Hi, our rehab centre's therapists keep asking for the same thing, and I'd like our own assistive-technology team to build it: a six-axis robot arm with a two-finger gripper, for people who can't use their arms. It has to feed them, hold their cup and press switches. We'd make 20 a year for our own clients. It should carry 0.5 kg in the fingertips out to 700 mm from the shoulder joint, and grip anything from a spoon handle to a 70 mm cup. A quarter turn from plate to mouth can take 8 seconds. A carer has to lift it on to the table, so keep it to 8 kg with its table stand. We can clamp the stand down. It also has to fit our wheelchair bracket, which has a 40 mm hole and four M6 screws on a 70 mm circle, and run from the chair's 24 V outlet, 100 W at most.

It works close to a face, so it mustn't drop when the power fails or someone hits stop. The stop button goes on its own box, within the carer's reach. With power or without, a helper must be able to push the arm away and open the grip with one hand. No cables outside the moving arm for sleeves to catch, and keep any grease away from the food.

Parts and bought-in items should stay under about €9,000 a unit. The work goes to the small machine shop we share a building with. They cut gears and print plastics, but can't print anything longer than 250 mm, and one fitter does all the assembly and setting at a bench with hand tools. There's no money for big tooling at these numbers.

The designer's answer:

**What half a kilo costs at each joint**

I set the links at 310 mm (upper arm), 288 mm (elbow to wrist) and 212 mm (wrist to fingertips). With the elbow at its straightest limit, 20°, the tips reach 811 mm from the shoulder. My mass budget is 1.3 kg for the upper arm, 1.15 kg for the forearm and 0.55 kg for wrist and hand. Stretched out level, the worst case:

- Shoulder: 9.81 × (1.3×0.16 + 0.65×0.37 + 0.5×0.52 + 0.55×0.68 + 0.5×0.80) = 14.5 N m
- Elbow: 9.81 × (0.65×0.06 + 0.5×0.21 + 0.55×0.37 + 0.5×0.49) = 5.8 N m
- Wrist, or forearm roll with the hand bent sideways: 9.81 × (0.45×0.09 + 0.5×0.20) = 1.4 N m

The roll axis passes 48 mm above the elbow, so the forearm folds over the upper arm instead of into it.

**Choosing drives that fit inside an arm**

| Choice | Taken | Loses, and why |
|---|---|---|
| Shoulder and elbow reducer | Two planetary stages in one ring | Worm: holding tooth force to 290 N at 17 N m needs a 117 mm wheel. Strain-wave units work against the cost aim |
| Their motors | Along the upper arm, through bevel gears | On the joint axis, the 105 mm shoulder motor would stand out sideways |
| Yaw motor | Beside a hollow spindle | On the axis it blocks the harness |
| Wrist, hand roll, grip | One worm set, used three times | Spur gears need a brake on each motor |
| Covers | Printed | Twelve moulds for 20 sets a year |

**What the motors give**

| Axis | Needs, N m | Motor × gearing, N m | Rated, N m | Speed, °/s |
|---|---|---|---|---|
| Yaw | no weight when level | 2.7 × 51/16 = 8.6 | 8 | 15 |
| Shoulder | 14.5 | 0.75 × 2 × 15 = 22.5 | 17 | 15 |
| Elbow | 5.8 | 0.32 × 2 × 15 = 9.6 | 7 | 22 |
| Forearm roll | 1.4 | 0.9 × 36/16 = 2.0 | 1.9 | 45 |
| Wrist | 1.4 | 0.19 × 30 × 0.4 = 2.3 | 1.9 | 45 |
| Hand roll | 0.5 (load 100 mm off axis) | 0.1 × 30 × 0.4 = 1.2 | 1.0 | 45 |
| Grip | 1.2 (friction 0.5) | 0.22 × 30 × 0.4 = 2.6 | 2.2 | 10 |

The 0.4 is my estimate of worm efficiency. The drums' ratings allow about a quarter for losses.

In the shoulder's output stage, each of four planets takes 17 × 0.8 / 0.024 / 4 = 142 N. On 16 mm gears meshing over 10 mm that is about 600 MPa of contact stress, so planets and output suns are hardened steel. Yaw and roll have phenolic wheels: the yaw teeth carry 8/0.03825 = 209 N, or 37 MPa at the root, and 56 MPa at the 12 N m peak. That they last isn't shown: it has to be worked out from the laminate's fatigue strength, and tested. Two 40 × 52 × 7 bearings, 30 mm apart, hold the shoulder sideways. The yaw's 12 N m peak puts 400 N on each, against 3.4 kN.

The output hub drives the left arm plate. At the 20 mm harness hole, 30 N m over 423 mm³ is 71 MPa, and at the first bulkhead's screw holes about 87 MPa, and even three times that at a hole's edge, 261 MPa, stays under the 276 MPa at which 6061-T6 yields.

**Holding without power, yielding to a hand**

Shoulder, elbow and roll motors have power-off brakes. The shoulder's 0.03 N m holds 0.03 × 53 × 30 = 48 N m at the joint. The worms' lead angle is 4.6°, so friction should lock them.

A locked arm would trap the user, so shoulder, elbow, wrist and grip get slip clutches after the lock. The shoulder's bevel wheel runs between two bronze discs under a disc spring and slips at 1.75 N m. Pushed from outside, with gear losses, that is 1.75 × 15 / 0.87 = 30 N m at the joint: twice the working load, below the brake. The elbow slips at 13 N m. Wrist and grip slip at 3.5 N m, which keeps their worm teeth below 3.5/0.012 = 292 N. All are set at the bench with a torque gauge, before the covers go on.

**A hand for spoons and cups**

One finger is driven, and meshed sectors turn the other. The pads shut flat, with a groove for a handle. A shallow V behind holds a cup on two lines. Fully open, they stand 75 mm apart at the back of the V and 85 mm at the crest in front of it. Each tip presses with 1.1/0.12 = 9 N. Two plates and a baffle shut the hand's greased worms off from the fingers.

**Materials and processes for 20 a year**

| Pieces | Material | Process and what it asks |
|---|---|---|
| Base foot and housing, spindles, drum hubs | aluminium 6061-T6 | Turned; spigots centre them |
| Yokes, fork plates, bulkheads, worm brackets | 6061-T6 | Milled, with cutter radii inside; ring teeth run right through for wire erosion |
| Arm and hand plates | 6061-T6, 3 mm | Laser cut, drilled |
| Pinions, suns, planets | steel C45 | Turned and hobbed; planets and output suns hardened and ground |
| Worms | steel C45 | Turned, threaded, hardened |
| Yaw and roll wheels | phenolic laminate | Turned, hobbed |
| Table plate | stainless 304 | Laser cut |
| Covers, fingers | PA12 | Powder printed, 2 mm cover walls |
| Palm; pads | acetal; NBR | Milled; press-moulded with 3° draft |
| Stop box | ABS | Filament printed |

The print limit splits the upper arm's skin, 393 mm long, into two lengths; the longest cover is 210 mm.

Bought in: gear motors, absolute encoders for the six arm joints, bearings, bevel pairs, worm wheels and disc springs.

**One harness, all inside**

Seven identical driver boards, one for each motor, hang on a six-core harness. It rises through the yaw spindle, loops over the shoulder and round the elbow inside the covers, and passes the roll spindle's 11 mm bore and the neck's 8 mm bushes. The plugs, 6.4 × 4.2 mm, pass every bore. Outside the covers run only the supply and stop leads, beside the fixed foot, and two short bends of wiring under the base's nose. The stop button has two break contacts, and either one stops and brakes the arm.

**Putting it together and getting back in**

1. Build the base: bearings, spindle, foot, plate, boards.
2. Fill both drums on the bench, join them with the arm plates, then add motors and clutches. Bolt the arm to the yaw ring.
3. Add the roll unit with its covers, then forearm and wrist.
4. Build the hand separately and draw its neck into the wrist shaft with one nut.
5. Fit the remaining covers, and tape the seams over their screws.

For service, the right-hand arm covers open straight on to the shoulder and elbow clutches.

**Check against the brief**

| Target | Verdict |
|---|---|
| 0.5 kg in the fingertips | Torque met at every joint by calculation. Wear of the drums' aluminium ring teeth is to be tested. Wet pads need friction of 4.9/18 = 0.27: to be tested |
| 700 mm reach | Met, 811 mm |
| Spoon handle to 70 mm cup | Met, 75 mm between the open pads at their narrowest |
| Quarter turn in 8 s | Met, 90/15 = 6 s |
| Press switches | Not shown. Stretched out and empty, the elbow leaves (7 − 3.4)/0.50 = 7 N at the tips; the centre has to tell us what its switches take |
| 8 kg | Met by estimate, 7.1 kg, of which the plate is 2.5 kg: to be weighed |
| 24 V, 100 W | Met, 3 A × 24 V = 72 W with all drives at their limits |
| Wheelchair bracket | Met: a 39.8 mm spigot and four M6 threads under the foot, with the plate off. The lead clip goes with the plate, so two long cable ties must hold the leads to the bracket; they aren't in the model yet |
| Stop button on its own box | Met on the table, where it stands 0.33 m from the arm's axis. Open on the wheelchair: the box lies loose, and needs a holder and leads long enough for the carer's side |
| No drop without power | Missed at the yaw, which has nothing sure to hold it on a ramp. Brakes met by calculation at shoulder, elbow and roll; worm locking to be tested |
| Push away, open grip | To be tested. Without weight: 13/0.50 = 26 N at the elbow, 30/0.81 = 37 N at the shoulder. Lifting the loaded, stretched arm takes about 55 N. Each finger opens at 15 N |
| No cables outside the moving arm | Met: the harness stays within the arm's outline, though the hand's lead shows in the wrist's open slot |
| Grease away from food | Met in the hand, by plates and baffle. Missed at the wrist, whose worm set lies behind an open slot. Before release it needs a shield, in a wider fork, as the neck passes 1 mm from the worm's bracket; the fork's width, and with it the wrist shaft and the forearm covers, has to be worked out. To be tested at the other joints, whose slots are open too. All joints get food-grade grease |
| €9,000 | Not costed: parts and bought-in items need quotes before release. Served by own planetary drums, one repeated worm set, identical drivers and printed covers |
| 250 mm prints, bench setting | Met: the longest print is 210 mm, and clutches and shims are set with hand tools. Whether the shop can laser cut, wire erode and powder print is to be asked |
| No big tooling | Not costed. There are no injection moulds, only a small press mould for the pads. The ring gears and carriers are wire eroded, as all their teeth run right through; it costs more per arm, but saves four broaches |

Weak spots and limits of use:

- I estimate about half a degree of play at the shoulder, about 7 mm at the tips. Weight takes it up, except near upright. Whether that is steady enough for feeding stays open until the therapists have tried it.
- Yaw has neither brake nor clutch. Its hold on a ramp and its sideways push force need trying. Before release its motor needs a power-off brake, with a slip clutch after it so that a helper can still push the arm aside, and the base room for both: a 1 in 12 ramp turns the stretched arm with 14.5/12 = 1.2 N m. Still to be worked out are the clutch's slip, above the drive's 12 N m peak yet within one hand's push, and a larger base, as the motor already ends 1 mm above the foot. The model still lacks this brake, clutch and room, as well as the wrist's shield and wider fork.
- Hand roll has no clutch, so a hard twist loads its worm teeth. It needs one like the wrist's, or a sum that shows the teeth withstand a helper's twist.
- The shoulder clutch passes about 1.75 × 15 × 0.87 = 23 N m when driven, barely above the 22 N m peak, so its setting matters. How far warmth and wear shift it is to be tested; if it slips at the peak, the drive's limit must come down.
- The shoulder leans back only 85°, so the upper arm never lies quite level behind. With a limit of 90°, and the stop pin 3° beyond it, the arm would run about 3 mm into the base cover when turned more than 120° from the nose. At 85° the pin stops it over 2 mm clear.
- Open slots mean wiping, never spraying.
- At full reach the stand must be clamped. Loose, it tips at about 7.6 × 9.81 × 0.115 = 8.6 N m, and the stretched arm gives 14.5, so the carer clamps it before switching on, as the brief allows.

design.py (build123d, millimetres) builds the pieces and their assembly, and ends with product, the parts list, where each made piece names the folder of its shop programs. Its other words: bodies: what moves as one, the first standing still; joins: how the copies of a body hold; joints: a tree, each at 0 in the pose drawn; couples: gears, screws, belts and cables; cables: drawn only; order: each copy with the way it comes from, and how far; show: about six seconds of the product at work; stands: false if it is held, hung or bolted down; mounted: what a wall, door or bench holds; yearly: how many are made in a year; spec: the ratings, loads, sizes and flows of such a product; drives: what moves each axis; tools: tool points with their payload; tolerances: datums, sizes and fits that matter, by piece. Part 1 of 5:

FILE: design.py
"""Six-axis assistive arm with a two-finger hand: light-alloy frame, plastic and metal gears, printed covers."""

import math
from bisect import bisect
from collections import defaultdict, namedtuple
from functools import cache
from itertools import accumulate

from build123d import *


# ---------------------------------------------------------------- skeleton and pose
SHOULDER_HEIGHT = 150
UPPER_ARM = 310
ELBOW_OFFSET = 48  # the roll axis passes above the elbow
FOREARM = 288
TIP_REACH = 212  # wrist axis to finger tips
YAW, LEAN, FLEX, ROLL, PITCH, TWIST = -19, -8, 78.5, 2, 43, 35
# The controller's limits. The pitch joints end before their covers meet; yaw, shoulder, elbow and fingers have stop pins
YAW_RANGE, LEAN_RANGE, FLEX_RANGE = (-90, 150), (-85, 95), (20, 150)  # leaned further back, the arm would meet the base cover's nose
ROLL_RANGE, PITCH_RANGE, TWIST_RANGE, GRIP_RANGE = (-180, 180), (-90, 90), (-180, 180), (-9.1, 15)
STOP_MARGIN = 3  # a stop pin strikes so far beyond the controller's limit

UP, DOWN, FORTH, BACK, PLUS_Y, MINUS_Y = (0, 0, 1), (0, 0, -1), (1, 0, 0), (-1, 0, 0), (0, 1, 0), (0, -1, 0)
BASE = Location()
TURRET = Rot(0, 0, YAW)
SHOULDER = TURRET * Plane((0, 0, SHOULDER_HEIGHT), x_dir=UP, z_dir=PLUS_Y).location  # links: X along, Z the pitch axis, to the left
ARM = SHOULDER * Rot(0, 0, LEAN)
ARM_END = ARM * Pos(UPPER_ARM, 0, 0)
ELBOW = ARM_END * Rot(0, 0, FLEX)
REAR = ELBOW * Pos(0, -ELBOW_OFFSET, 0)
FORE = REAR * Rot(ROLL, 0, 0)
FORK = FORE * Pos(FOREARM, 0, 0)
WRIST = FORK * Rot(0, 0, PITCH)
HAND = WRIST * Rot(TWIST + 90, 0, 0)  # X along the fingers, Z along their pivots
ALONG = Rot(0, 90, 0)  # lays a turned piece along a link
FLIP = Rot(180, 0, 0)

# ---------------------------------------------------------------- shop standards
EDGE = 0.3  # chamfer on turned edges
LEAD_IN = 0.5  # chamfer on milled bearing seats
PILOT = 0.05  # play of a spigot, off the shaft
SMALL_DOWEL = 2.5
DOWEL_FIT = 0.02  # a dowel's hole is reamed so much under size, or over size where it slides in
PITCHES = {1.6: 0.35, 2: 0.4, 2.5: 0.45, 3: 0.5, 4: 0.7, 6: 1}
CLEARANCE = {1.6: 1.8, 2: 2.4, 2.5: 2.9, 3: 3.4, 4: 4.5, 6: 6.6}
CAP_HEAD = {1.6: 3, 2: 3.8, 2.5: 4.5, 3: 5.5, 4: 7}
COUNTERBORE = {1.6: 3.2, 2: 4.2, 2.5: 4.8, 3: 6, 4: 8}
SUNK_HEAD = 2.24  # ISO 10642 head, in thread diameters
RUN_OUT = 2.5  # pitches of core hole under a blind thread
PRESSURE_ANGLE = 20
BACKLASH, DRUM_BACKLASH = 0.08, 0.025  # modules, off each gear's teeth

Bore = namedtuple("Bore", "place kind d depth through screw sink")  # place: the mouth, Z out of the metal
Turned = namedtuple("Turned", "outside inside edge", defaults=[(), EDGE])  # steps (diameter, from, to), and the chamfer outside
Gear = namedtuple("Gear", "module teeth low high thinned", defaults=[BACKLASH])
Bearing = namedtuple("Bearing", "name bore outside width bought grams")
DiscSpring = namedtuple("DiscSpring", "series outside bore thick free fitted newtons")  # DIN 2093; its heights, and its force at three quarters of its travel
Clutch = namedtuple("Clutch", "d thick web spring")  # its two discs, and the wheel's web between them
Nut = namedtuple("Nut", "d pitch flats thick")
Key = namedtuple("Key", "width length in_shaft in_hub")  # DIN 6885 A, square
KEY, FINGER_KEY = Key(3, 10, 1.8, 1.4), Key(2, 16, 1.2, 1)  # the first is a small one, for the hollow neck
Motor = namedtuple("Motor", "name bought cans boss circle screw screws shaft reach flat grams tip", defaults=[None])  # cans, from the face back, and tip: (diameter, length)


def polar(radius, angle):
    return radius * math.cos(math.radians(angle)), radius * math.sin(math.radians(angle))


def spots(points, way=UP):
    return [Plane(point, z_dir=way).location for point in points]


def level(points, z, way=UP):
    return spots([(x, y, z) for x, y in points], way)


def bolt_circle(d, count, first=0):
    return [polar(d / 2, first + 360 * k / count) for k in range(count)]


def pairs(x, y):
    return [(x, -y), (x, y)]


def tapped(places, size, depth, through=False):
    return [Bore(place, "tap", size, depth, through, size, 0) for place in places]


def reamed(places, d, depth, through=True):
    return [Bore(place, "ream", d, depth, through, 0, 0) for place in places]


def doweled(places, d, depth):
    return reamed(places, d - DOWEL_FIT, depth)


def drilled(places, d, depth, through=True):
    return [Bore(place, "drill", d, depth, through, 0, 0) for place in places]


def spot_faced(places, d, depth):
    return [Bore(place, "spot face", d, depth, True, 0, 0) for place in places]


def cleared(places, size, depth):
    return [Bore(place, "drill", CLEARANCE[size], depth, True, size, 0) for place in places]


def counterbored(places, size, depth, sink):
    return [Bore(place, "counterbore", CLEARANCE[size], depth, True, size, sink) for place in places]


def countersunk(places, size, depth, sink=0):
    return [Bore(place, "countersink", CLEARANCE[size], depth, True, size, sink) for place in places]


def revolved(points):
    """The solid that an outline of (radius, z) sweeps about Z."""
    return Solid.revolve(Face(Wire.make_polygon([(r, 0, z) for r, z in points])), 360, Axis.Z)


def bore_cutter(bore):
    r, cone = bore.d / 2, math.tan(math.radians(31))
    if bore.kind == "countersink":
        head = SUNK_HEAD * bore.screw / 2
        mouth = [*([(head, 0), (head, -bore.sink)] if bore.sink > 1 else [(head + bore.sink, 0)]), (r, r - head - bore.sink)]
    elif bore.kind == "counterbore":
        mouth = [(COUNTERBORE[bore.screw] / 2, 0), (COUNTERBORE[bore.screw] / 2, -bore.sink), (r, -bore.sink)]
    elif bore.kind == "ream":
        mouth = [(r + EDGE, 0), (r, -EDGE)]
    else:
        mouth = [(r, 0)]
    if bore.through:
        floor = [(r, -bore.depth), (0, -bore.depth)]
    elif bore.kind == "tap":
        core, end = r - PITCHES[bore.d] / 2, bore.depth + RUN_OUT * PITCHES[bore.d]
        floor = [(r, -bore.depth), (core, -bore.depth), (core, -end), (0, -end - core * cone)]
    else:
        floor = [(r, -bore.depth), (0, -bore.depth - r * cone)]
    return revolved([(0, 0), *mouth, *floor])


def drill(bores):
    """Cuts the holes in the part that is being built."""
    if bores:
        add([bore_cutter(bore).moved(bore.place) for bore in bores], mode=Mode.SUBTRACT)


def turned_outline(shape):
    """(radius, z) up the outside and down the inside, with a chamfer on each outer corner."""
    outside = [(d / 2, z) for d, *ends in shape.outside for z in ends]
    inside = [(d / 2, z) for d, *ends in shape.inside for z in ends] or [(0, outside[0][1]), (0, outside[-1][1])]
    corners, points = outside + inside[::-1], []
    for k, corner in enumerate(corners):
        here = Vector(corner)
        before, after = Vector(corners[k - 1]) - here, Vector(corners[(k + 1) % len(corners)]) - here
        edge = shape.edge if k < len(outside) else EDGE
        if corner[0] and after.cross(before).Z > 0 and min(before.length, after.length) > edge + 1.5 * EDGE:
            points += [tuple(here + side.normalized() * edge)[:2] for side in (before, after)]
        else:
            points.append(corner)
    return points


def turned_part(shape, holes=()):
    with BuildPart() as part:
        with BuildSketch(Plane.XZ):
            Polygon(*turned_outline(shape), align=None)
        revolve(axis=Axis.Z)
        drill(holes)
    return part.part


def slab(sketch, low, high, mode=Mode.ADD):
    """Extrudes a sketch between two heights in the part that is being built."""
    extrude(sketch.moved(Pos(0, 0, low)), high - low, dir=UP, mode=mode)


def block(x, y, z):
    return Solid.make_box(x[1] - x[0], y[1] - y[0], z[1] - z[0], Plane((x[0], y[0], z[0])))


def rod(d, low, high, x=0, y=0):
    return Solid.make_cylinder(d / 2, high - low, Plane((x, y, low)))


def bearing_seat(d, depth):
    """What a seat with its lead-in takes out below Z = 0."""
    return revolved([(0, 0), (d / 2 + LEAD_IN, 0), (d / 2, -LEAD_IN), (d / 2, -depth), (0, -depth)])


def key_place(key, d, z):
    """Where a key lies in a shaft, on its +X side."""
    return Plane((d / 2 - key.in_shaft, 0, z), x_dir=UP, z_dir=FORTH).location


def cut_key_seat(key, place):
    with BuildSketch(Plane(place)) as seat:
        SlotOverall(key.length, key.width)
    extrude(seat.sketch, key.width, mode=Mode.SUBTRACT)


def keyway(key, d):
    """What a hub's keyway takes out, on its +X side."""
    with BuildSketch() as sketch:
        Rectangle(d / 2 + key.in_hub, key.width, align=(Align.MIN, Align.CENTER))
    return sketch.sketch


def outline(*corners):
    """A sketch through corners (x, y) or (x, y, radius)."""
    with BuildSketch() as sketch:
        add(Face(Wire.make_polygon([corner[:2] for corner in corners])))
        for x, y, *radius in corners:
            if radius:
                fillet(sketch.vertices().sort_by_distance((x, y, 0))[0], radius[0])
    return sketch.sketch


def mirrored(corners):
    """The whole outline from its half above the X axis."""
    return [*corners, *((x, -y, *radius) for x, y, *radius in corners[::-1] if y)]


def hollow_corners(sketch):
    """The vertices at which a sketch's outline turns inward."""
    face, found = sketch.face(), []
    for vertex in face.vertices():
        around = [Vector(vertex) + Vector(polar(0.2, 7 + 15 * k)) for k in range(24)]
        if sum(map(face.is_inside, around)) > 13:
            found.append(vertex)
    return found


# ---------------------------------------------------------------- gear teeth
def half_tooth(module, teeth, radius, thinner=BACKLASH):
    """Half the angle that an involute tooth takes at that radius."""
    pitch = module * teeth / 2
    base = pitch * math.cos(math.radians(PRESSURE_ANGLE))
    involute = lambda r: math.tan(a := math.acos(min(base / r, 1))) - a
    return math.degrees(module * (math.pi / 2 - thinner) / (2 * pitch) + involute(pitch) - involute(radius))


def toothed(teeth, flank):
    """A face with a tooth on +X; flank: (radius, half angle) from root to tip, three points to an arc."""
    edges, step = [], 360 / teeth
    (root, foot), (tip, land) = flank[0], flank[-1]
    for k in range(teeth):
        side = [[polar(r, k * step + way * a) for r, a in flank[::-way]] for way in (-1, 1)]
        run = [*side[0], polar(tip, k * step), *side[1], polar(root, (k + 0.5) * step), polar(root, (k + 1) * step - foot)]
        edges += [Edge.make_three_point_arc(*run[i:i + 3]) for i in range(0, len(run) - 2, 2)]
    return Face(Wire(edges))


@cache
def gear_face(module, teeth, thinner=BACKLASH):
    pitch = module * teeth / 2
    root, start = pitch - 1.25 * module, pitch - min(0.85, 0.3 + teeth / 100) * module
    angle = lambda r, flare=0: (r, half_tooth(module, teeth, r, thinner) + math.degrees(flare * module / r))
    foot = min(angle(start, 0.36)[1], 172 / teeth)
    return toothed(teeth, [(root, foot), (root + 0.25 * module, angle(start, 0.08)[1]), angle(start), angle(pitch + 0.25 * module), angle(pitch + module)])


def inner_teeth(module, teeth, depth, play=BACKLASH):
    """The hole of an internal gear or spline; depth: how far its teeth stand inside the pitch circle and its gaps outside, in modules."""
    pitch = module * teeth / 2
    radii = (pitch - depth[0] * module, pitch + 0.25 * module, pitch + depth[1] * module)
    return toothed(teeth, [(r, half_tooth(module, teeth, r, -play)) for r in radii])


def pitch_radius(gear):
    return gear.module * gear.teeth / 2


def tip_diameter(gear):
    return 2 * (pitch_radius(gear) + gear.module)


def flatted(d):
    """A shaft's section with its flat toward +X."""
    with BuildSketch() as sketch:
        Circle(d / 2)
        with Locations((d - SHAFT_FLAT, 0)):
            Rectangle(d, d, mode=Mode.SUBTRACT)
    return sketch.sketch


def two_flats(d, across):
    """A shaft's section with a flat toward each end of X."""
    with BuildSketch() as sketch:
        Circle(d / 2)
        Rectangle(across, 2 * d, mode=Mode.INTERSECT)
    return sketch.sketch


def cut_two_flats(across, low, high):
    add([block(sorted((way * across / 2, way * across)), (-across, across), (low, high)) for way in (-1, 1)], mode=Mode.SUBTRACT)


def gear_part(shape, gear, holes=(), flat_bore=0):
    """A hobbed blank with a tooth on +X; the blank's chamfers lead the teeth and the bore in."""
    with BuildPart() as part:
        add(turned_part(shape))
        with BuildSketch(Plane.XY.offset(gear.low)):
            Circle(tip_diameter(gear) / 2 + 1)
            add(gear_face(gear.module, gear.teeth, gear.thinned), mode=Mode.SUBTRACT)
        extrude(amount=gear.high - gear.low, mode=Mode.SUBTRACT)
        if flat_bore:
            slab(flatted(flat_bore), shape.outside[0][1], shape.outside[-1][2], Mode.SUBTRACT)
        drill(holes)
    return part.part


# ---------------------------------------------------------------- bought units
SHAFT_FLAT = 0.5
SLIDE_FIT, PINION_HUB = 0.04, 13
MOTOR_THREAD = 5.5  # depth of the face holes
MOTOR_JOURNAL = 8  # the shaft's length inside the gear head
BEARING_6808 = Bearing("Bearing 6808", 40, 52, 7, "thin section bearing 40 x 52 x 7, radial, sealed, 3.4 kN", 33)
BEARING_6806 = Bearing("Bearing 6806", 30, 42, 7, "thin section bearing 30 x 42 x 7, radial, sealed, 2.9 kN", 25)
BEARING_6706 = Bearing("Bearing 6706", 30, 37, 4, "thin section bearing 30 x 37 x 4, radial, sealed, 0.95 kN", 8)
BEARING_6802 = Bearing("Bearing 6802", 15, 24, 5, "BEARING 6802", 7)
BEARING_688 = Bearing("Bearing 688", 8, 16, 5, "BEARING 688", 4)
BEARING_686 = Bearing("Bearing 686", 6, 13, 5, "BEARING 686", 2.7)
YAW_MOTOR = Motor("Yaw gear motor", "planetary gear motor 32 mm, 24 V 15 W, 376 to 1, 15 rpm, 2.7 N m, encoder", ((32, 32), (31, 23), (24, 4)), 16, 26, 3, 4, 6, 18.5, 15, 205)
SHOULDER_MOTOR = Motor("Shoulder gear motor", "planetary gear motor 26 mm, 24 V 25 W, 53 to 1, 80 rpm, 0.75 N m, encoder, power-off brake 0.03 N m", ((26, 34), (25.6, 45), (24, 18), (20, 8)), 14, 20, 2.5, 2, 6, 17, 12, 245)
ELBOW_MOTOR = Motor("Elbow gear motor", "planetary gear motor 22 mm, 24 V 15 W, 37 to 1, 115 rpm, 0.32 N m, encoder, power-off brake 0.02 N m", ((22, 26), (21.6, 38), (21, 16), (18, 7)), 12, 17, 2, 2, 4, 16, 11, 140)
ROLL_MOTOR = Motor("Roll gear motor", "planetary gear motor 22 mm, 24 V 6 W, 250 to 1, 20 rpm, 0.9 N m, encoder, power-off brake 0.005 N m", ((22, 27), (21.6, 24), (17, 11), (15, 5)), 12, 17, 2, 2, 6, 22, 17, 112, (4, 3.7))
# The three worm motors' shafts end in a round journal, beyond their flat. At its rating the wrist's rotor gives 5.4 mN m at 9,900 rpm, the twist's 2.8 at 9,900, the grip's 2 at 7,500
WORM_SHAFT, WORM_JOURNAL = (4, 18.2, 11.7), (3, 3.2)  # diameter, reach and length of the flat; the journal
WRIST_MOTOR = Motor("Wrist gear motor", "planetary gear motor 17 mm, 24 V 6 W, 44 to 1, 240 rpm, 0.19 N m, encoder", ((17, 17.5), (16.6, 36), (15, 5)), 0, 14, 1.6, 2, *WORM_SHAFT, 64, WORM_JOURNAL)
TWIST_MOTOR = Motor("Twist gear motor", "planetary gear motor 17 mm, 24 V 3 W, 44 to 1, 240 rpm, 0.1 N m, encoder", ((17, 12.5), (16.6, 17), (13, 1.5)), 0, 14, 1.6, 2, *WORM_SHAFT, 35, WORM_JOURNAL)
GRIP_MOTOR = Motor("Grip gear motor", "planetary gear motor 17 mm, 24 V 3 W, 150 to 1, 60 rpm, 0.22 N m, encoder", ((17, 16.5), (16.6, 17), (13, 1.5)), 0, 14, 1.6, 2, *WORM_SHAFT, 39, WORM_JOURNAL)
BOSS_HEIGHT = 1.5
READER = (8, 16, 4)  # reader of a magnetic ring: radial, tangential, high
READER_PITCH, READER_SINK = 11, 2
READER_GAP, READER_WINDOW = 0.8, (3, 4, 0.2)  # the air gap; the sensor's window in the face that reads
RING_THICK = 1.5
THRUST_BEARING = (4, 9, 4)  # F4-9M: bore, outside, height
DISC_SPRINGS = {"Disc spring A20": DiscSpring("A", 20, 10.2, 1.1, 1.55, 1.29, 1520), "Disc spring A12.5": DiscSpring("A", 12.5, 6.2, 0.7, 1, 0.83, 660),
                "Disc spring 15": DiscSpring("group 1", 15, 6.2, 0.6, 1.05, 0.86, 424)}
SPRING_LAND = 0.4
SUN_BUSH = (4, 5.5, 4, 9.5, 0.75)  # bore, outside, length, flange, its thickness
FINGER_BUSH = (8, 10, 4, 15, 1)
CABLE_BUSH = (14, 16, 6, 22, 1)
NECK_BUSH = (8, 9, 3, 10.5, 0.5)
GROMMET = (20, 15, 24, 22, 2)  # hole, bore, flange, the tapered lip that is pushed through, and their thickness
BUSH_PLAY = 0.05
DRIVER = (40, 28, 2)
DRIVER_HOLES = [(-16.5, 10.5), (16.5, -10.5)]
DRIVER_SOCKETS = {"in": (-13.6, -10), "out": (-2.3, -10), "motor": (8.5, 10.6), "reader": (8, -10.6)}
BOARD_HOLE, BOARD_SPACER, SOCKET_HEIGHT = 2.7, 3, 6
P_CLIP = (5, 10, 1.2, 10.5, 15.5)  # bundle, width, thickness, and from the bundle to the screw and to the legs' end
HARNESS, HAND_LEAD = 4, 2.5  # the diameters of the leads over the shoulder and through the wrist
STRAIN_RELIEF = (10, 9, 13, 5.6, 14, 5)  # panel hole, across its flats, head, its height, length, cord
TIE, TIE_HEAD = (2.5, 1), (3.6, 6, 4.7)


def motor_length(motor):
    return sum(length for _, length in motor.cans)


def motor_holes(motor, x=0):
    return [(x + u, v) for u, v in bolt_circle(motor.circle, motor.screws, 90 if motor.screws == 2 else 45)]


def reader_holes(place):
    return [tuple((place * Pos(0, way * READER_PITCH / 2, 0)).position)[:2] for way in (-1, 1)]


def driver_holes(place):
    return [tuple((place * Pos(x, y, 0)).position)[:2] for x, y in DRIVER_HOLES]


def make_motor_case(motor):
    with BuildPart() as case:
        for (d, length), end in zip(motor.cans, accumulate(length for _, length in motor.cans)):
            add(rod(d, -end, length - end))
        if motor.boss:
            add(rod(motor.boss - PILOT, 0, BOSS_HEIGHT))
        add(rod(motor.shaft + 0.06, -MOTOR_JOURNAL, BOSS_HEIGHT), mode=Mode.SUBTRACT)
        drill(drilled(level(motor_holes(motor), 0), motor.screw, MOTOR_THREAD))
    return case.part


def make_motor_shaft(motor):
    tip = [(motor.tip[0] - SLIDE_FIT, motor.reach, motor.reach + motor.tip[1])] if motor.tip else []
    with BuildPart() as shaft:
        add(turned_part(Turned([(motor.shaft, 0.05 - MOTOR_JOURNAL, motor.reach), *tip])).rotate(Axis.Z, 180))
        add(block((motor.shaft / 2 - SHAFT_FLAT, motor.shaft), (-motor.shaft, motor.shaft), (motor.reach - motor.flat, motor.reach)), mode=Mode.SUBTRACT)
    return shaft.part


def make_thrust_washer(turning):
    """The shaft washer with its cage of balls, or the housing washer."""
    bore, outside, high = THRUST_BEARING
    ends = (0, 0.7 * high) if turning else (0.7 * high + 0.02, high)
    return turned_part(Turned([(outside - 0.2 * turning, *ends)], [(bore if turning else bore + 0.2, *ends)]))


def make_key(sizes):
    with BuildPart() as key:
        with BuildSketch():
            SlotOverall(sizes.length, sizes.width)
        extrude(amount=sizes.width)
        chamfer(key.edges().filter_by(Plane.XY), 0.2)
    return key.part


def make_disc_spring(name):
    """Pressed to its fitted height; its outer edge stands on Z = 0."""
    _, outside, bore, thick, _, high, _ = DISC_SPRINGS[name]
    with BuildPart() as spring:
        add(revolved([(bore / 2, high - thick), (outside / 2 - SPRING_LAND, 0), (outside / 2, 0), (outside / 2, thick), (bore / 2 + SPRING_LAND, high), (bore / 2, high)]))
    return spring.part


def make_thin_nut(sizes):
    with BuildPart() as nut:
        with BuildSketch():
            RegularPolygon(sizes.flats / 2, 6, major_radius=False)
            Circle(sizes.d / 2, mode=Mode.SUBTRACT)
        extrude(amount=sizes.thick)
    return nut.part


def make_grommet(panel):
    hole, bore, flange, lip, thick = GROMMET
    with BuildPart() as grommet:
        add([rod(hole, 0, panel), rod(flange, panel, panel + thick), revolved([(0, 0), (lip / 2, 0), (hole / 2 - 0.5, -thick), (0, -thick)])])
        add(rod(bore, -thick, panel + thick), mode=Mode.SUBTRACT)
        rims = grommet.edges().filter_by(GeomType.CIRCLE).group_by(Axis.Z)
        fillet([rims[0].sort_by(SortBy.RADIUS)[0], *rims[-1]], 0.75 * thick)
    return grommet.part


def make_inner_ring(bearing):
    return turned_part(Turned([(bearing.bore + 0.32 * (bearing.outside - bearing.bore), 0, bearing.width)], [(bearing.bore, 0, bearing.width)]))


def make_outer_ring(bearing):
    return turned_part(Turned([(bearing.outside, 0, bearing.width)], [(bearing.bore + 0.32 * (bearing.outside - bearing.bore) + 0.1, 0, bearing.width)]))


def make_ring(outside, bore, height, holes=()):
    with BuildPart() as ring:
        with BuildSketch():
            Circle(outside / 2)
            Circle(bore / 2, mode=Mode.SUBTRACT)
        extrude(amount=height)
        drill(holes)
    return ring.part


def make_bush(bore, outside, length, flange, thick):
    return turned_part(Turned([(outside, thick - length, 0), (flange, 0, thick)], [(bore + BUSH_PLAY, thick - length, thick)]))


READER_BORES = counterbored(level(pairs(0, READER_PITCH / 2), READER[2]), 2, READER[2], READER_SINK)


def make_reader(on_rim):
    """It reads the rim of its ring with its side toward -X, or the ring's face with its top."""
    face = Plane((-READER[0] / 2, 0, READER[2] / 2), x_dir=UP, z_dir=BACK) if on_rim else Plane.XY.offset(READER[2])
    with BuildPart() as reader:
        with BuildSketch():
            RectangleRounded(READER[0], READER[1], 1)
        extrude(amount=READER[2])
        with BuildSketch(face):
            Rectangle(*READER_WINDOW[:2])
        extrude(amount=-READER_WINDOW[2], mode=Mode.SUBTRACT)
        drill(READER_BORES)
    return reader.part


def socket(across, low, high):
    with BuildSketch(Plane.XY.offset(low)) as key:
        RegularPolygon(across / 2, 6, major_radius=False)
    extrude(key.sketch, high - low, mode=Mode.SUBTRACT)


def shank(size, length):
    return [(0, -length), (0.4 * size, -length), (size / 2, 0.1 * size - length)]


def make_cap_screw(size, length):
    head = CAP_HEAD[size] / 2
    with BuildPart() as screw:
        add(revolved([*shank(size, length), (size / 2, 0), (head, 0), (head, 0.9 * size), (head - 0.1 * size, size), (0, size)]))
        socket(0.8 * size, 0.45 * size, size)
    return screw.part


def make_countersunk_screw(size, length):
    head = SUNK_HEAD * size / 2
    with BuildPart() as screw:
        add(revolved([*shank(size, length), (size / 2, size / 2 - head), (head, 0), (0, 0)]))
        socket(0.63 * size, -0.44 * size, 0)
    return screw.part


def make_button_screw(size, length):
    with BuildPart() as screw:
        add(revolved([*shank(size, length), (size / 2, 0), (0.95 * size, 0), (0.95 * size, 0.1 * size), (0.75 * size, 0.36 * size), (0.4 * size, 0.55 * size), (0, 0.55 * size)]))
        socket(0.6 * size, 0.15 * size, 0.55 * size)
    return screw.part


def make_set_screw(size, length):
    with BuildPart() as screw:
        add(revolved([*shank(size, length), (size / 2, 0), (0, 0)]))
        socket(size / 2, -size / 2, 0)
    return screw.part


def make_dowel(d, length):
    with BuildPart() as pin:
        add(rod(d, 0, length))
        chamfer(pin.edges().filter_by(GeomType.CIRCLE), d / 10)
    return pin.part


def make_p_clip(bundle=P_CLIP[0]):
    _, width, thick, screw, end = P_CLIP
    with BuildPart() as clip:
        with BuildSketch(Plane.XZ):
            Rectangle(end, 2 * thick, align=(Align.MIN, Align.MIN))
            with Locations((0, bundle / 2 + thick)):
                Circle(bundle / 2 + thick)
                Circle(bundle / 2, mode=Mode.SUBTRACT)
        extrude(amount=width / 2, both=True)
        fillet(clip.edges().filter_by(Axis.Z).group_by(Axis.X)[-1], 0.4 * width)
        add(rod(4.4, 0, 2 * thick, screw), mode=Mode.SUBTRACT)
    return clip.part


def make_strain_relief_bush():
    hole, flats, head, high, length, cord = STRAIN_RELIEF
    tail, catch = high - length, -WALL - 0.1
    with BuildPart() as relief:
        add(revolved([(cord / 2, tail), (hole / 2 - 0.9, tail), (hole / 2 + 0.5, catch), (hole / 2 - 0.1, catch), (hole / 2 - 0.1, 0), (cord / 2, 0)]))
        Box(2 * hole, flats - 0.2, 2 * length, mode=Mode.INTERSECT)
        add(block((-hole, hole), (-0.15, 0.15), (tail, 0)), mode=Mode.SUBTRACT)  # between its halves
        with BuildSketch():
            Circle(head / 2)
            Rectangle(head, flats + 2.4, mode=Mode.INTERSECT)
            Circle(cord / 2, mode=Mode.SUBTRACT)
        extrude(amount=high)
    return relief.part


def make_driver_board():
    with BuildPart() as board:
        with BuildSketch():
            RectangleRounded(DRIVER[0], DRIVER[1], 2)
            with Locations(*DRIVER_HOLES):
                Circle(BOARD_HOLE / 2, mode=Mode.SUBTRACT)
        extrude(amount=DRIVER[2])
    return board.part


# ---------------------------------------------------------------- covers
WALL = 2
GAP = 1.5  # between covers that move past each other
DISH_BEVEL, DISH_DEPTH, DISH_FLOOR = 35, 1.6, 1.6  # each cheek has a low dome, sunk in a bevelled rim: its angle, its foot under the crown, and the wall left there
PAD_ROOT = 0.7  # pads and bosses begin so far under the skin
TAPE_WIDTH, TAPE_THICK, TAPE_GLUE = 19, 0.2, 0.03
SEAM_SCREW = 4.8  # the cover screws lie this far from the seam, under the tape
PAD = (10, 9.5, 5.5)  # along the seam, across it, and from the frame to the screw's head
PAD_PLAY = 0.15  # a pad slides over the frame
LIP = (1.2, 2.5, 4, 0.25)  # thickness, overlap, root and play of the lips behind a seam
Form = namedtuple("Form", "rows start end")  # rows (x, y0, y1, height, fullness); an end is (depth, fullness, share in y, share in z)

ELBOW_CHEEK = 35
ARM_FORM = Form(((0, -44, 44, 48, 2.7), (35, -46, 42, 49, 2.7), (70, -49, 37, 46, 2.6), (120, -57, 27, 42, 2.5), (170, -64, 19, 39.5, 2.4), (220, -64, 15, 39, 2.5),
                 (265, -54, 22, 38.5, 3.1), (UPPER_ARM, -37, 36, 38, 3.9), (UPPER_ARM + ELBOW_CHEEK, -33, 36, 38, 3.9)), None, (ELBOW_CHEEK, 2, 1, 0.16))
CHEEK_RADIUS, CHEEK_RIM, CHEEK_CROWN, CHEEK_EDGE, CHEEK_BLEND = 48.5, (44, 54), 57.5, 5, 6
SHOULDER_DISH, CHEEK_DISH = (60.5, 2.5), (36, DISH_DEPTH)  # the dome's diameter, and its foot under the crown
ARM_SEAM, ARM_BAND = 161, 8  # a band of tape runs round the arm just above the seam
SKIRT_PLAY = 0.3  # a skirt in each right cover closes the bevel housing, and keeps its grease in
SHOULDER_SLOT = [(-60, -20), (30, -20), (30, -24), (64, -24, 10), (64, 25, 10), (30, 25), (30, 34), (-60, 34)]  # (X, Z)
ELBOW_SLOT = (282, 268, -18, 25)  # its foot in front and behind, and its sides
SCOOP = (19, 228, 281)  # the flat under the elbow: its Y, from and to

ROLL_SEAM = 129.5
REAR_FORM = Form(((-27, -41, 41, 45, 2.2), (80, -41.5, 41.5, 44.5, 2.2), (ROLL_SEAM, -40.3, 40.3, 40.3, 2)), (105, 2.4, 1, 1), None)
RELIEF = (ELBOW_CHEEK + GAP + 0.5, 56, 90)  # the underside clears the elbow's cheeks: radius, and the angles of its two flats
REAR_TAPE = 20  # where the tape on the top seam begins
YOKE_SLOT = ((-14, 50), (-9, 24.5))

WRIST_CHEEK = 30.5
FORE_FORM = Form(((ROLL_SEAM + GAP, -40, 40, 40, 2), (170, -37.5, 37.5, 39.5, 2.5), (210, -35, 35, 39, 3.2), (FOREARM, -WRIST_CHEEK, WRIST_CHEEK, 39, 5.2),
                  (FOREARM + WRIST_CHEEK, -WRIST_CHEEK, WRIST_CHEEK, 39, 5.2)), None, (WRIST_CHEEK, 2, 1, 0.1))
WRIST_SLOT = (277, 15)  # its foot and half width

HAND_BACK, HAND_FRONT = 33, 105
HAND_ENDS = ((21, 2.1, 0.3, 0.49), (31, 2.1, 0.52, 0.55))
HAND_TOP = Form(((HAND_BACK, -50, 50, 46, 3.3), (56, -49.5, 49.5, 47, 3.3), (80, -43.5, 43.5, 44.5, 3.3), (HAND_FRONT, -35, 35, 39, 3.3)), *HAND_ENDS)
HAND_BOTTOM = Form(((HAND_BACK, -50, 50, 41, 3.3), (56, -49.5, 49.5, 38, 3.3), (80, -43.5, 43.5, 35, 3.3), (HAND_FRONT, -35, 35, 33, 3.3)), *HAND_ENDS)
MOUTH = (86, 11.5)  # from this X, and half its height
NECK_HOLE = 27.4
HAND_STRIP = ((25, 39), 26)  # the strip of tape across the hand's back: its edges, and half its length

BASE_COVER = (20, 100)
BASE_RADIUS, BASE_OPENING = 54, 101
NOSE, NOSE_HALF, NOSE_CORNER, NOSE_EDGE = 82, 43, 7, 6
NOTCH, NOTCH_EDGE = (61, -19, 71), 2
WINDOW = (11, 38, 57)
VENTS, VENT_DEPTH = (2, 37, 25, 30), 4
POST_LAP = 47  # the front half laps over the rear half's posts at this Y


def through(table, s):
    """The row at s, on smooth curves that pass through the table's rows and never overshoot them."""
    rates = [[(v - u) / (b[0] - a[0]) for u, v in zip(a, b)] for a, b in zip(table, table[1:])]
    slopes = [rates[0], *([2 * p * q / (p + q) if p * q > 0 else 0 for p, q in zip(a, b)] for a, b in zip(rates, rates[1:])), rates[-1]]
    k = min(max(bisect([row[0] for row in table], s) - 1, 0), len(table) - 2)
    h = table[k + 1][0] - table[k][0]
    t = (s - table[k][0]) / h
    return [(1 + 2 * t) * (1 - t) ** 2 * a + t * (1 - t) ** 2 * h * p + t * t * (3 - 2 * t) * b + t * t * (t - 1) * h * q
            for a, b, p, q in zip(table[k], table[k + 1], slopes[k], slopes[k + 1])]


def row_at(form, x, inset=0):
    """A form's section at x, so far inside its skin."""
    _, y0, y1, high, full = row = through(form.rows, x)
    lean = [inset * math.hypot(1, b - a) for a, b in zip(row, through(form.rows, x + 1))]
    middle, half, high = (y0 + lean[1] + y1 - lean[2]) / 2, (y1 - lean[2] - y0 - lean[1]) / 2, high - lean[3]
    for end, left in ((form.start, x - form.rows[0][0]), (form.end, form.rows[-1][0] - x)):
        if end and left < end[0]:
            lost = 1 - (1 - min((end[0] - left) / (end[0] - inset), 1) ** end[1]) ** (1 / end[1])
            half, high = half * (1 - end[2] * lost), high * (1 - end[3] * lost)
    return x, middle - half, middle + half, high, full


def half_section(x, y0, y1, high, full, below):
    turns = [k * math.pi / 200 for k in range(201)]
    fine = [Vector(x, (y0 + y1) / 2 + (y1 - y0) / 2 * math.copysign(abs(math.cos(t)) ** (2 / full), math.cos(t)), high * round(math.sin(t), 9) ** (2 / full)) for t in turns]
    run = [0, *accumulate((b - a).length for a, b in zip(fine, fine[1:]))]
    marks = [(bisect(run, s := run[-1] * k / 12) - 1, s) for k in range(1, 12)]
    points = [fine[0], *(fine[i] + (fine[i + 1] - fine[i]) * ((s - run[i]) / (run[i + 1] - run[i])) for i, s in marks), fine[-1]]
    arch = Edge.make_spline(points, [Vector(0, 0, way * run[-1] / 12) for way in (1, -1)], parameters=list(range(13)), scale=False)
    floor = [fine[-1], (x, y0, -below), (x, y1, -below), fine[0]] if below else [fine[-1], fine[0]]
    return Wire([arch, *(Edge.make_line(a, b) for a, b in zip(floor, floor[1:]))])


@cache
def half_body(form, inset=0, below=0):
    """The solid on the +Z side of a link's seam, lofted through even steps. A room inside reaches below the seam and past an open end."""
    tip = lambda end: inset + (end[0] - inset) * (1 - (1 - 0.14 ** end[1]) ** (1 / end[1])) if end else -below
    first, last = form.rows[0][0] + tip(form.start), form.rows[-1][0] - tip(form.end)
    fine = [row_at(form, first + (last - first) * (1 - math.cos(k * math.pi / 150)) / 2, inset) for k in range(151)]
    run = [0, *accumulate(math.hypot(b[0] - a[0], max(abs(v - u) for u, v in zip(a[1:4], b[1:4]))) for a, b in zip(fine, fine[1:]))]
    table, count = [(s, *row) for s, row in zip(run, fine)], 40 if last - first > 300 else 26
    return Solid.make_loft([half_section(*through(table, run[-1] * k / (count - 1))[1:], below) for k in range(count)])


def other_side(shape):
    return shape.mirror(Plane.XY)


def dish_section(d, depth, crown):
    """What a cheek's dome and its rim take out, in (radius, z)."""
    top, foot, reach = (0, crown - 0.2), (d / 2, crown - depth), 2 * depth / math.tan(math.radians(DISH_BEVEL))
    with BuildSketch() as section:
        with BuildLine():
            TangentArc(top, foot, tangent=(1, 0))
            Polyline(foot, (d / 2 + reach, crown + depth), (0, crown + depth), top)
        make_face()
    return section.sketch


def cut_cheek_dish(form, x):
    """The wall is thickened behind the rim."""
    (d, depth), crown = CHEEK_DISH, row_at(form, x)[3]
    with BuildPart(mode=Mode.PRIVATE) as dish:
        with BuildSketch(Plane.XZ):
            add(dish_section(d, depth, crown))
        revolve(axis=Axis.Z)
    add((make_ring(d + 6, d - 12, WALL + depth).moved(Pos(x, 0, crown - depth - DISH_FLOOR)) & half_body(form, PAD_ROOT, 1)).solids())
    add(dish.part.moved(Pos(x, 0, 0) * Rot(0, 0, 45)), mode=Mode.SUBTRACT)


def seam_pads(form, frames):
    """Pads that reach from the wall to the ends of the frame's cross pieces, each given as (x, y of its middle, half its length)."""
    pads = [block((x - PAD[0] / 2, x + PAD[0] / 2), sorted((y + way * (half + PAD_PLAY), y + way * 60)), (0, PAD[1])) for x, y, half in frames for way in (-1, 1)]
    return (half_body(form, PAD_ROOT, 1) & Compound(pads)).solids()


def seam_screws(frames, z):
    return [bore for x, y, half in frames for way in (-1, 1) for bore in countersunk(spots([(x, y + way * (half + PAD[2] + 10), z)], (0, way, 0)), 3, PAD[2] + 10, 10)]


def seam_lips(form, runs):
    """Lips that reach from the +Z half behind the other; a run is (from, to, 1 for the back seam or 2 for the front)."""
    lips = []
    for first, last, side in runs:
        line = lambda inset: [(x, row_at(form, x, inset)[side]) for x in (first + (last - first) * k / 4 for k in range(5))]
        strip = lambda inset: Face(Wire.make_polygon(line(inset) + line(WALL + LIP[3] + LIP[0])[::-1]))
        lips.append(Solid.extrude(strip(WALL / 2), (0, 0, LIP[2])) + Solid.extrude(strip(WALL + LIP[3]), (0, 0, -LIP[1])))
    return lips


def tape(form, patch, relief=lambda body, inset: body):
    """The half of a strip of tape that lies on the +Z side."""
    return relief(half_body(form, -TAPE_GLUE - TAPE_THICK) & patch, -TAPE_GLUE - TAPE_THICK) - relief(half_body(form, -TAPE_GLUE, 1), -TAPE_GLUE)


def across(corners, low, high):
    """A prism along Y from an outline in (X, Z)."""
    return Solid.extrude(outline(*corners).face().moved(Pos(0, low, 0) * Rot(90, 0, 0)), (0, high - low, 0))


def shoulder_cheek(inset, below=0):
    rim, crown = (CHEEK_RIM[0] - inset, CHEEK_RIM[1] - inset), CHEEK_CROWN - inset
    with BuildPart() as cheek:
        with BuildSketch(Plane.XZ) as section:
            with BuildLine():
                Polyline((0, crown), (0, -below), (CHEEK_RADIUS - inset, -below), (CHEEK_RADIUS - inset, 20))
                TangentArc((CHEEK_RADIUS - inset, 20), rim, tangent=(0, 1))
                TangentArc((0, crown), rim, tangent=(1, 0))
            make_face()
            fillet(section.vertices().sort_by_distance((*rim, 0))[0], CHEEK_EDGE - inset)
            if not inset:
                add(dish_section(*SHOULDER_DISH, crown), mode=Mode.SUBTRACT)
        revolve(axis=Axis.Z)
    return cheek.part.rotate(Axis.Z, 180)


def scooped(body, inset):
    y, first, last = SCOOP
    corners = [(first, y - inset), (last + inset, y - inset, 6 + inset), (last + 14 + inset, y + 22 - inset), (first, y + 22)]
    return body - Solid.extrude(outline(*corners).face().moved(Pos(0, 0, -5)), (0, 0, 60))


@cache
def arm_shell(upper):
    """One quarter of the upper arm's skin, before its slots."""
    frames = ARM_FRAMES[2:] if upper else ARM_FRAMES[:2]
    keep = block((ARM_SEAM, 400) if upper else (-100, ARM_SEAM), (-100, 100), (-5, 100))
    with BuildPart() as shell:
        if upper:
            add(scooped(half_body(ARM_FORM) & keep, 0))
            add(scooped(half_body(ARM_FORM, WALL, 1), WALL), mode=Mode.SUBTRACT)
            cut_cheek_dish(ARM_FORM, UPPER_ARM)
        else:
            add(half_body(ARM_FORM) & keep)
            add(shoulder_cheek(0))
            fillet(shell.edges(Select.NEW), CHEEK_BLEND)
            add(half_body(ARM_FORM, WALL, 1), mode=Mode.SUBTRACT)
            add(shoulder_cheek(WALL, 2), mode=Mode.SUBTRACT)
        add(seam_pads(ARM_FORM, frames))
        drill(seam_screws(frames, SEAM_SCREW))
    return shell.part


def bevel_skirt(drum):
    """The bevel housing's wall, carried on to the cover's skin."""
    outside, inside, motor_wall = bevel_housing_plan(drum)
    skin = shoulder_cheek(WALL / 2) if drum == SHOULDER_DRUM else half_body(ARM_FORM, WALL / 2, 1)
    with BuildPart() as skirt:
        slab(outside - inside, -CHEEK_CROWN, RIGHT_PLATE[0] - drum.rim - SKIRT_PLAY)
        add(block(*((low - SKIRT_PLAY, high + SKIRT_PLAY) for low, high in motor_wall)), mode=Mode.SUBTRACT)
        split(bisect_by=Plane.YZ.offset(drum.motor_face - 2 * SKIRT_PLAY), keep=Keep.BOTTOM)
    return (other_side(skin) & skirt.part.moved(Pos(DRUM_AT[drum], 0, 0) * Rot(0, 0, drum.motor_angle))).solids()


def arm_cover(upper, left):
    front, back, right_side, left_side = ELBOW_SLOT
    slot = lambda foot: [(foot, right_side, 4), (400, right_side), (400, left_side), (foot, left_side, 4)]
    with BuildPart() as cover:
        add(arm_shell(upper) if left else other_side(arm_shell(upper)))
        if left:
            first, last = (ARM_FRAMES[2][0], ARM_FRAMES[3][0]) if upper else (ARM_FRAMES[0][0], ARM_FRAMES[1][0])
            add(seam_lips(ARM_FORM, [(first + PAD[0], last - PAD[0], side) for side in (1, 2)]))
        if upper:
            add(across(slot(front), -10, 80), mode=Mode.SUBTRACT)
            add(across(slot(back), -80, -10), mode=Mode.SUBTRACT)
        else:
            add(across(SHOULDER_SLOT, -80, 80), mode=Mode.SUBTRACT)
        if not left:
            add(bevel_skirt(ELBOW_DRUM if upper else SHOULDER_DRUM))
    return cover.part


def make_shoulder_cover_left():
    return arm_cover(False, True)


def make_shoulder_cover_right():
    return arm_cover(False, False)


def make_elbow_cover_left():
    return arm_cover(True, True)


def make_elbow_cover_right():
    return arm_cover(True, False)


def make_arm_tape():
    """The strips along both seams, and the band round the arm."""
    # Three overlapping strips, drawn as one
    first, along = SHOULDER_SLOT[3][0] + 0.5, (-1, TAPE_WIDTH / 2)
    patch = block((first, ELBOW_SLOT[0] - 0.5), (-10, 80), along) + block((first, ELBOW_SLOT[1] - 0.5), (-90, -20), along) + block((ARM_SEAM + 0.5, ARM_SEAM + ARM_BAND), (-90, 80), (-1, 60))
    half = tape(ARM_FORM, patch, scooped)
    return half + other_side(half)


def relieved(body, inset):
    radius, *angles = RELIEF
    front, rear = (Vector(polar(radius + inset, -a)) for a in angles)
    ahead, behind = front + Vector(polar(100, 90 - angles[0])), rear + Vector(polar(100, -90 - angles[1]))
    corners = [front, ahead, Vector(0, 100), behind, rear]
    edges = [Edge.make_three_point_arc(rear, polar(radius + inset, -sum(angles) / 2), front), *(Edge.make_line(a, b) for a, b in zip(corners, corners[1:]))]
    return body - Solid.extrude(Face(Wire(edges)).moved(Pos(0, ELBOW_OFFSET, -5)), (0, 0, 60))


@cache
def rear_shell():
    with BuildPart() as shell:
        add(relieved(half_body(REAR_FORM), 0))
        add(relieved(half_body(REAR_FORM, WALL, 1), WALL) & block((-50, ROLL_FRONT), (-60, 60), (-3, 60)), mode=Mode.SUBTRACT)
        add(rod(ROLL_SHOULDER + 4, ROLL_FRONT - 1, ROLL_SEAM + 1).moved(ALONG), mode=Mode.SUBTRACT)
        drill([bore for bore in REAR_COVER_BORES if bore.place.position.Z > 0])
    return shell.part


def rear_cover(left):
    with BuildPart() as cover:
        add(rear_shell() if left else other_side(rear_shell()))
        if left:
            add(seam_lips(REAR_FORM, [(20, 65, 1), (85, 120, 1), (85, 120, 2)]))
        add(block(YOKE_SLOT[0], (0, 60), YOKE_SLOT[1]), mode=Mode.SUBTRACT)
    return cover.part


def make_rear_cover_left():
    return rear_cover(True)


def make_rear_cover_right():
    return rear_cover(False)


def make_rear_tape():
    half = tape(REAR_FORM, block((REAR_TAPE, ROLL_SEAM - 0.5), (-60, -10), (-1, TAPE_WIDTH / 2)))
    return half + other_side(half)


@cache
def fore_shell():
    foot, half = WRIST_SLOT
    with BuildPart() as shell:
        add(half_body(FORE_FORM))
        add(half_body(FORE_FORM, WALL, 1), mode=Mode.SUBTRACT)
        cut_cheek_dish(FORE_FORM, FOREARM)
        add(across([(foot, -half, 6), (400, -half), (400, half), (foot, half, 6)], -60, 60), mode=Mode.SUBTRACT)
        add(seam_pads(FORE_FORM, FORE_FRAMES))
        drill(seam_screws(FORE_FRAMES, SEAM_SCREW))
    return shell.part


def make_forearm_cover_left():
    with BuildPart() as cover:
        add(fore_shell())
        add(seam_lips(FORE_FORM, [(150, 198, 1), (150, 198, 2), (222, 270, 1), (222, 256, 2)]))
    return cover.part


def make_forearm_cover_right():
    return other_side(fore_shell())


BAND = (11, 262, 34)  # the band's width at the roll seam; where the cross strip begins at the fork, and its half length


def make_forearm_tape():
    """The band at the roll seam, with the strips along both seams and across the top of the fork."""
    # Four overlapping strips, drawn as one
    first, last = ROLL_SEAM + GAP + 0.3, WRIST_SLOT[0] - 0.5
    patch = block((first, first + BAND[0]), (-60, 60), (-1, 60)) + block((first, last), (-60, 60), (-1, TAPE_WIDTH / 2)) + block((BAND[1], last), (-60, 0), (-1, BAND[2]))
    half = tape(FORE_FORM, patch)
    return half + other_side(half)


def hand_shell(form):
    with BuildPart() as shell:
        add(half_body(form))
        add(half_body(form, WALL, 1), mode=Mode.SUBTRACT)
        add(rod(NECK_HOLE, HAND_BACK - 1, HAND_BACK + 4).moved(ALONG), mode=Mode.SUBTRACT)
        add(across([(MOUTH[0], -MOUTH[1], 3), (150, -MOUTH[1]), (150, MOUTH[1]), (MOUTH[0], MOUTH[1], 3)], -70, 70), mode=Mode.SUBTRACT)
        add(seam_pads(form, HAND_FRAMES))
        drill(seam_screws(HAND_FRAMES, SEAM_SCREW))
    return shell.part


def make_hand_cover_top():
    with BuildPart() as cover:
        add(hand_shell(HAND_TOP))
        add(seam_lips(HAND_TOP, [(54, BAFFLE[0] - 1, side) for side in (1, 2)]))
    return cover.part


def make_hand_cover_bottom():
    return other_side(hand_shell(HAND_BOTTOM))


@cache
def make_hand_tape():
    """The strip along a seam, and the short one across it at the hand's back."""
    # Two overlapping strips, drawn as one
    (inner, outer), half = HAND_STRIP
    patch = block((HAND_BACK - 1, MOUTH[0] - 0.5), (inner, 70), (-1, TAPE_WIDTH / 2)) + block((HAND_BACK - 1, HUB[1]), (inner, outer), (-1, half))
    return tape(HAND_TOP, patch) + other_side(tape(HAND_BOTTOM, patch))


@cache
def base_form(inset):
    """The base cover's outside, or the room in it: a drum with a nose whose sides run in."""
    radius, slope = BASE_RADIUS - inset, math.degrees(math.acos(BASE_RADIUS / math.hypot(NOSE, NOSE_HALF)) + math.atan2(NOSE_HALF, NOSE))
    touch = polar(radius, slope)
    corner = (NOSE - inset, touch[1] - (NOSE - inset - touch[0]) / math.tan(math.radians(slope)))
    with BuildPart() as form:
        with BuildSketch(Plane.XY.offset(BASE_COVER[0] - inset)) as plan:
            with BuildLine():
                ThreePointArc(touch, (-radius, 0), (touch[0], -touch[1]))
                Polyline(touch, corner, (corner[0], -corner[1]), (touch[0], -touch[1]))
            make_face()
            fillet(plan.vertices().group_by(Axis.X)[-1], NOSE_CORNER - inset)
        extrude(amount=BASE_COVER[1] - BASE_COVER[0])
        fillet(form.edges().group_by(Axis.Z)[-1], NOSE_EDGE - inset)
        with BuildPart(mode=Mode.SUBTRACT) as notch:
            add(block((NOTCH[0] - inset, 120), (-80, NOTCH[1] + inset), (NOTCH[2] - inset, 130)))
            fillet(notch.edges(), 4 + inset)
        if not inset:
            fillet(form.edges(Select.NEW), NOTCH_EDGE)
    return form.part


def base_cover(front):
    way = 1 if front else -1
    with BuildPart() as cover:
        add(base_form(0))
        add(base_form(WALL), mode=Mode.SUBTRACT)
        add(rod(BASE_OPENING, BASE_COVER[1] - 12, BASE_COVER[1] + 1), mode=Mode.SUBTRACT)
        posts = lambda x, *y: Compound([block(x, sorted((side * y[0], side * y[1])), (z - PAD[0] / 2, z + PAD[0] / 2)) for z in BASE_SCREW_LEVELS for side in (-1, 1)])
        add((posts((-PAD[1], PAD[1]), POST_LAP if front else HOUSING_D / 2, 60) & rod(2 * BASE_RADIUS - WALL, *BASE_COVER)).solids())
        add(block(sorted((0, 100 * way)), (-70, 70), (0, 110)), mode=Mode.INTERSECT)
        if not front:
            add(posts((0, PAD[1]), HOUSING_D / 2, POST_LAP).solids())
        drill([bore for bore in BASE_COVER_BORES if bore.place.position.X > 0 or not front])
        if front:
            add(block((NOSE - 4, NOSE + 1), (-WINDOW[0], WINDOW[0]), WINDOW[1:]), mode=Mode.SUBTRACT)
            add(block((NOSE - VENT_DEPTH, NOSE - 1), (-VENTS[1] - WALL, VENTS[1] + WALL), (VENTS[2] - WALL, VENTS[3] + WALL)))
            for side in (-1, 1):
                add(block((NOSE - VENT_DEPTH, NOSE + 1), sorted((side * VENTS[0], side * VENTS[1])), VENTS[2:]), mode=Mode.SUBTRACT)
    return cover.part


def make_base_cover_front():
    return base_cover(True)


def make_base_cover_rear():
    return base_cover(False)

def make_base_tape():
    with BuildPart() as strip:
        add(base_form(-TAPE_GLUE - TAPE_THICK) & block((-TAPE_WIDTH / 2, TAPE_WIDTH / 2), (40, 70), (BASE_COVER[0] + 0.5, BASE_COVER[1] + 1)))
        add([base_form(-TAPE_GLUE), rod(BASE_OPENING + 0.4, BASE_COVER[0], BASE_COVER[1] + 1)], mode=Mode.SUBTRACT)
    return strip.part


# ---------------------------------------------------------------- base and yaw axis
PLATE = (230, 6, -17)  # side, thickness, and its turn from the nose
FOOT_BOLTS, FOOT_SPIGOT = bolt_circle(70, 4, 45), 40
FOOT_TOP, HOUSING_TOP, HOUSING_D, HOUSING_BORE = 19, 79, 66, 48
HOUSING_CIRCLE = 59
YAW_BEARINGS = (32, 71)
YAW_SEAT_TOP = YAW_BEARINGS[1] + BEARING_6808.width
SPINDLE_D, SPINDLE_BORE, SPINDLE_CIRCLE = 43, 22, 32
YAW_PLATE_TOP = HOUSING_TOP + 4
YAW_WHEEL, YAW_PINION = Gear(1.5, 51, 84, 94), Gear(1.5, 16, 84, 93.5)
YAW_CENTRES = pitch_radius(YAW_WHEEL) + pitch_radius(YAW_PINION)
YAW_MOTOR_ANGLE = 32
YAW_RING_D, TURRET_TOP = 86, 100
RETAINER_FACE, RETAINER_CIRCLE = FOOT_TOP + 2 + READER[2] + READER_GAP + RING_THICK, 29
YAW_ENCODER = (45, 37, RING_THICK)  # it lies outside the retainer's screws
READER_ROOM = (52, 28)  # the housing's bore round the reader, and its top
CABLE_DUCT = (-22, 11.5, 9)  # through the foot: angle, height, diameter
BASE_SCREW_LEVELS = (26, 62)
YAW_READER = Rot(0, 0, 160) * Pos(sum(YAW_ENCODER[:2]) / 4, 0, FOOT_TOP + 2)
CARRIER_SCREWS, CARRIER_TAB = [(40, -23.5), (45, -8)], 5
LEAD_CLIP = Rot(0, 0, -79) * Pos(59, 0, PLATE[1])  # holds the six leads beside the foot
YOKE_SCREWS, YOKE_DOWELS = [(x, y) for x in (-37, 37) for y in (-4.5, 11.5)], [(-23, 12), (23, 12)]  # a straight key passes the finished drum
YAW_STOP = (HOUSING_CIRCLE / 2, 180 + sum(YAW_RANGE) / 2)  # a pin in the motor plate: radius and angle
YAW_GROOVE = (7.2, 3.5, [YAW_STOP[1] - limit for limit in YAW_RANGE[::-1]])  # the pin's way under the wheel: width, depth, and the centres of its ends
WHEEL_SCREWS = [polar(YAW_STOP[0], a) for a in (65, 135, 225, 295)]

PLATE_SCREW_BORES = countersunk(level(bolt_circle(70, 4, 45 - PLATE[2]), 0, DOWN), 6, PLATE[1], 0.2)
PLATE_BORES = PLATE_SCREW_BORES + tapped([Rot(0, 0, -PLATE[2]) * LEAD_CLIP * Pos(P_CLIP[3], 0, 0)], 4, PLATE[1], True)
FOOT = Turned([(FOOT_SPIGOT - 0.2, 2, PLATE[1]), (108, PLATE[1], 17), (104, 17, FOOT_TOP), (READER_ROOM[0] - PILOT, FOOT_TOP, FOOT_TOP + 2)], [(28, 2, FOOT_TOP + 2)])
FOOT_SCREW_BORES = counterbored(level(bolt_circle(HOUSING_CIRCLE, 6), PLATE[1], DOWN), 4, FOOT_TOP - PLATE[1], 5)
FOOT_BORES = (FOOT_SCREW_BORES + tapped(level(FOOT_BOLTS, PLATE[1], DOWN), 6, FOOT_TOP - PLATE[1], True) + tapped(level(reader_holes(YAW_READER), FOOT_TOP + 2), 2, 4.5)
              + tapped(level(CARRIER_SCREWS, FOOT_TOP), 3, 6.5)
              + drilled(spots([(*polar(54, CABLE_DUCT[0]), CABLE_DUCT[1])], (*polar(1, CABLE_DUCT[0]), 0)), CABLE_DUCT[2], 42))
HOUSING = Turned([(HOUSING_D, FOOT_TOP, HOUSING_TOP)], [(READER_ROOM[0], FOOT_TOP, READER_ROOM[1]), (HOUSING_BORE, READER_ROOM[1], YAW_BEARINGS[0]), (BEARING_6808.outside, YAW_BEARINGS[0], HOUSING_TOP)])
base_screw_places = lambda y: [place for way in (-1, 1) for place in spots([(x, way * y, z) for x in (-SEAM_SCREW, SEAM_SCREW) for z in BASE_SCREW_LEVELS], (0, way, 0))]
HOUSING_BORES = (tapped(level(bolt_circle(HOUSING_CIRCLE, 6), FOOT_TOP, DOWN), 4, 9.5) + tapped(level(bolt_circle(HOUSING_CIRCLE, 4, 45 + YAW_MOTOR_ANGLE), HOUSING_TOP), 3, 7.5)
                 + tapped(base_screw_places(HOUSING_D / 2), 3, 10.5, True) + drilled(level([polar(*YAW_STOP)], HOUSING_TOP), 4.2, 2.5, False))
BASE_COVER_BORES = countersunk(base_screw_places(BASE_RADIUS + 1), 3, 24, 3)
SPACED = (YAW_BEARINGS[0] + BEARING_6808.width, YAW_BEARINGS[1])
OUTER_SPACER = Turned([(BEARING_6808.outside - 0.1, *SPACED)], [(HOUSING_BORE, *SPACED)])
INNER_SPACER = Turned([(SPINDLE_D + 0.5, *SPACED)], [(BEARING_6808.bore + 0.1, *SPACED)])
YAW_SPINDLE = Turned([(BEARING_6808.bore, YAW_BEARINGS[0], YAW_SEAT_TOP), (SPINDLE_D - PILOT, YAW_SEAT_TOP, YAW_WHEEL.high + 1)], [(SPINDLE_BORE, YAW_BEARINGS[0], YAW_WHEEL.high + 1)])
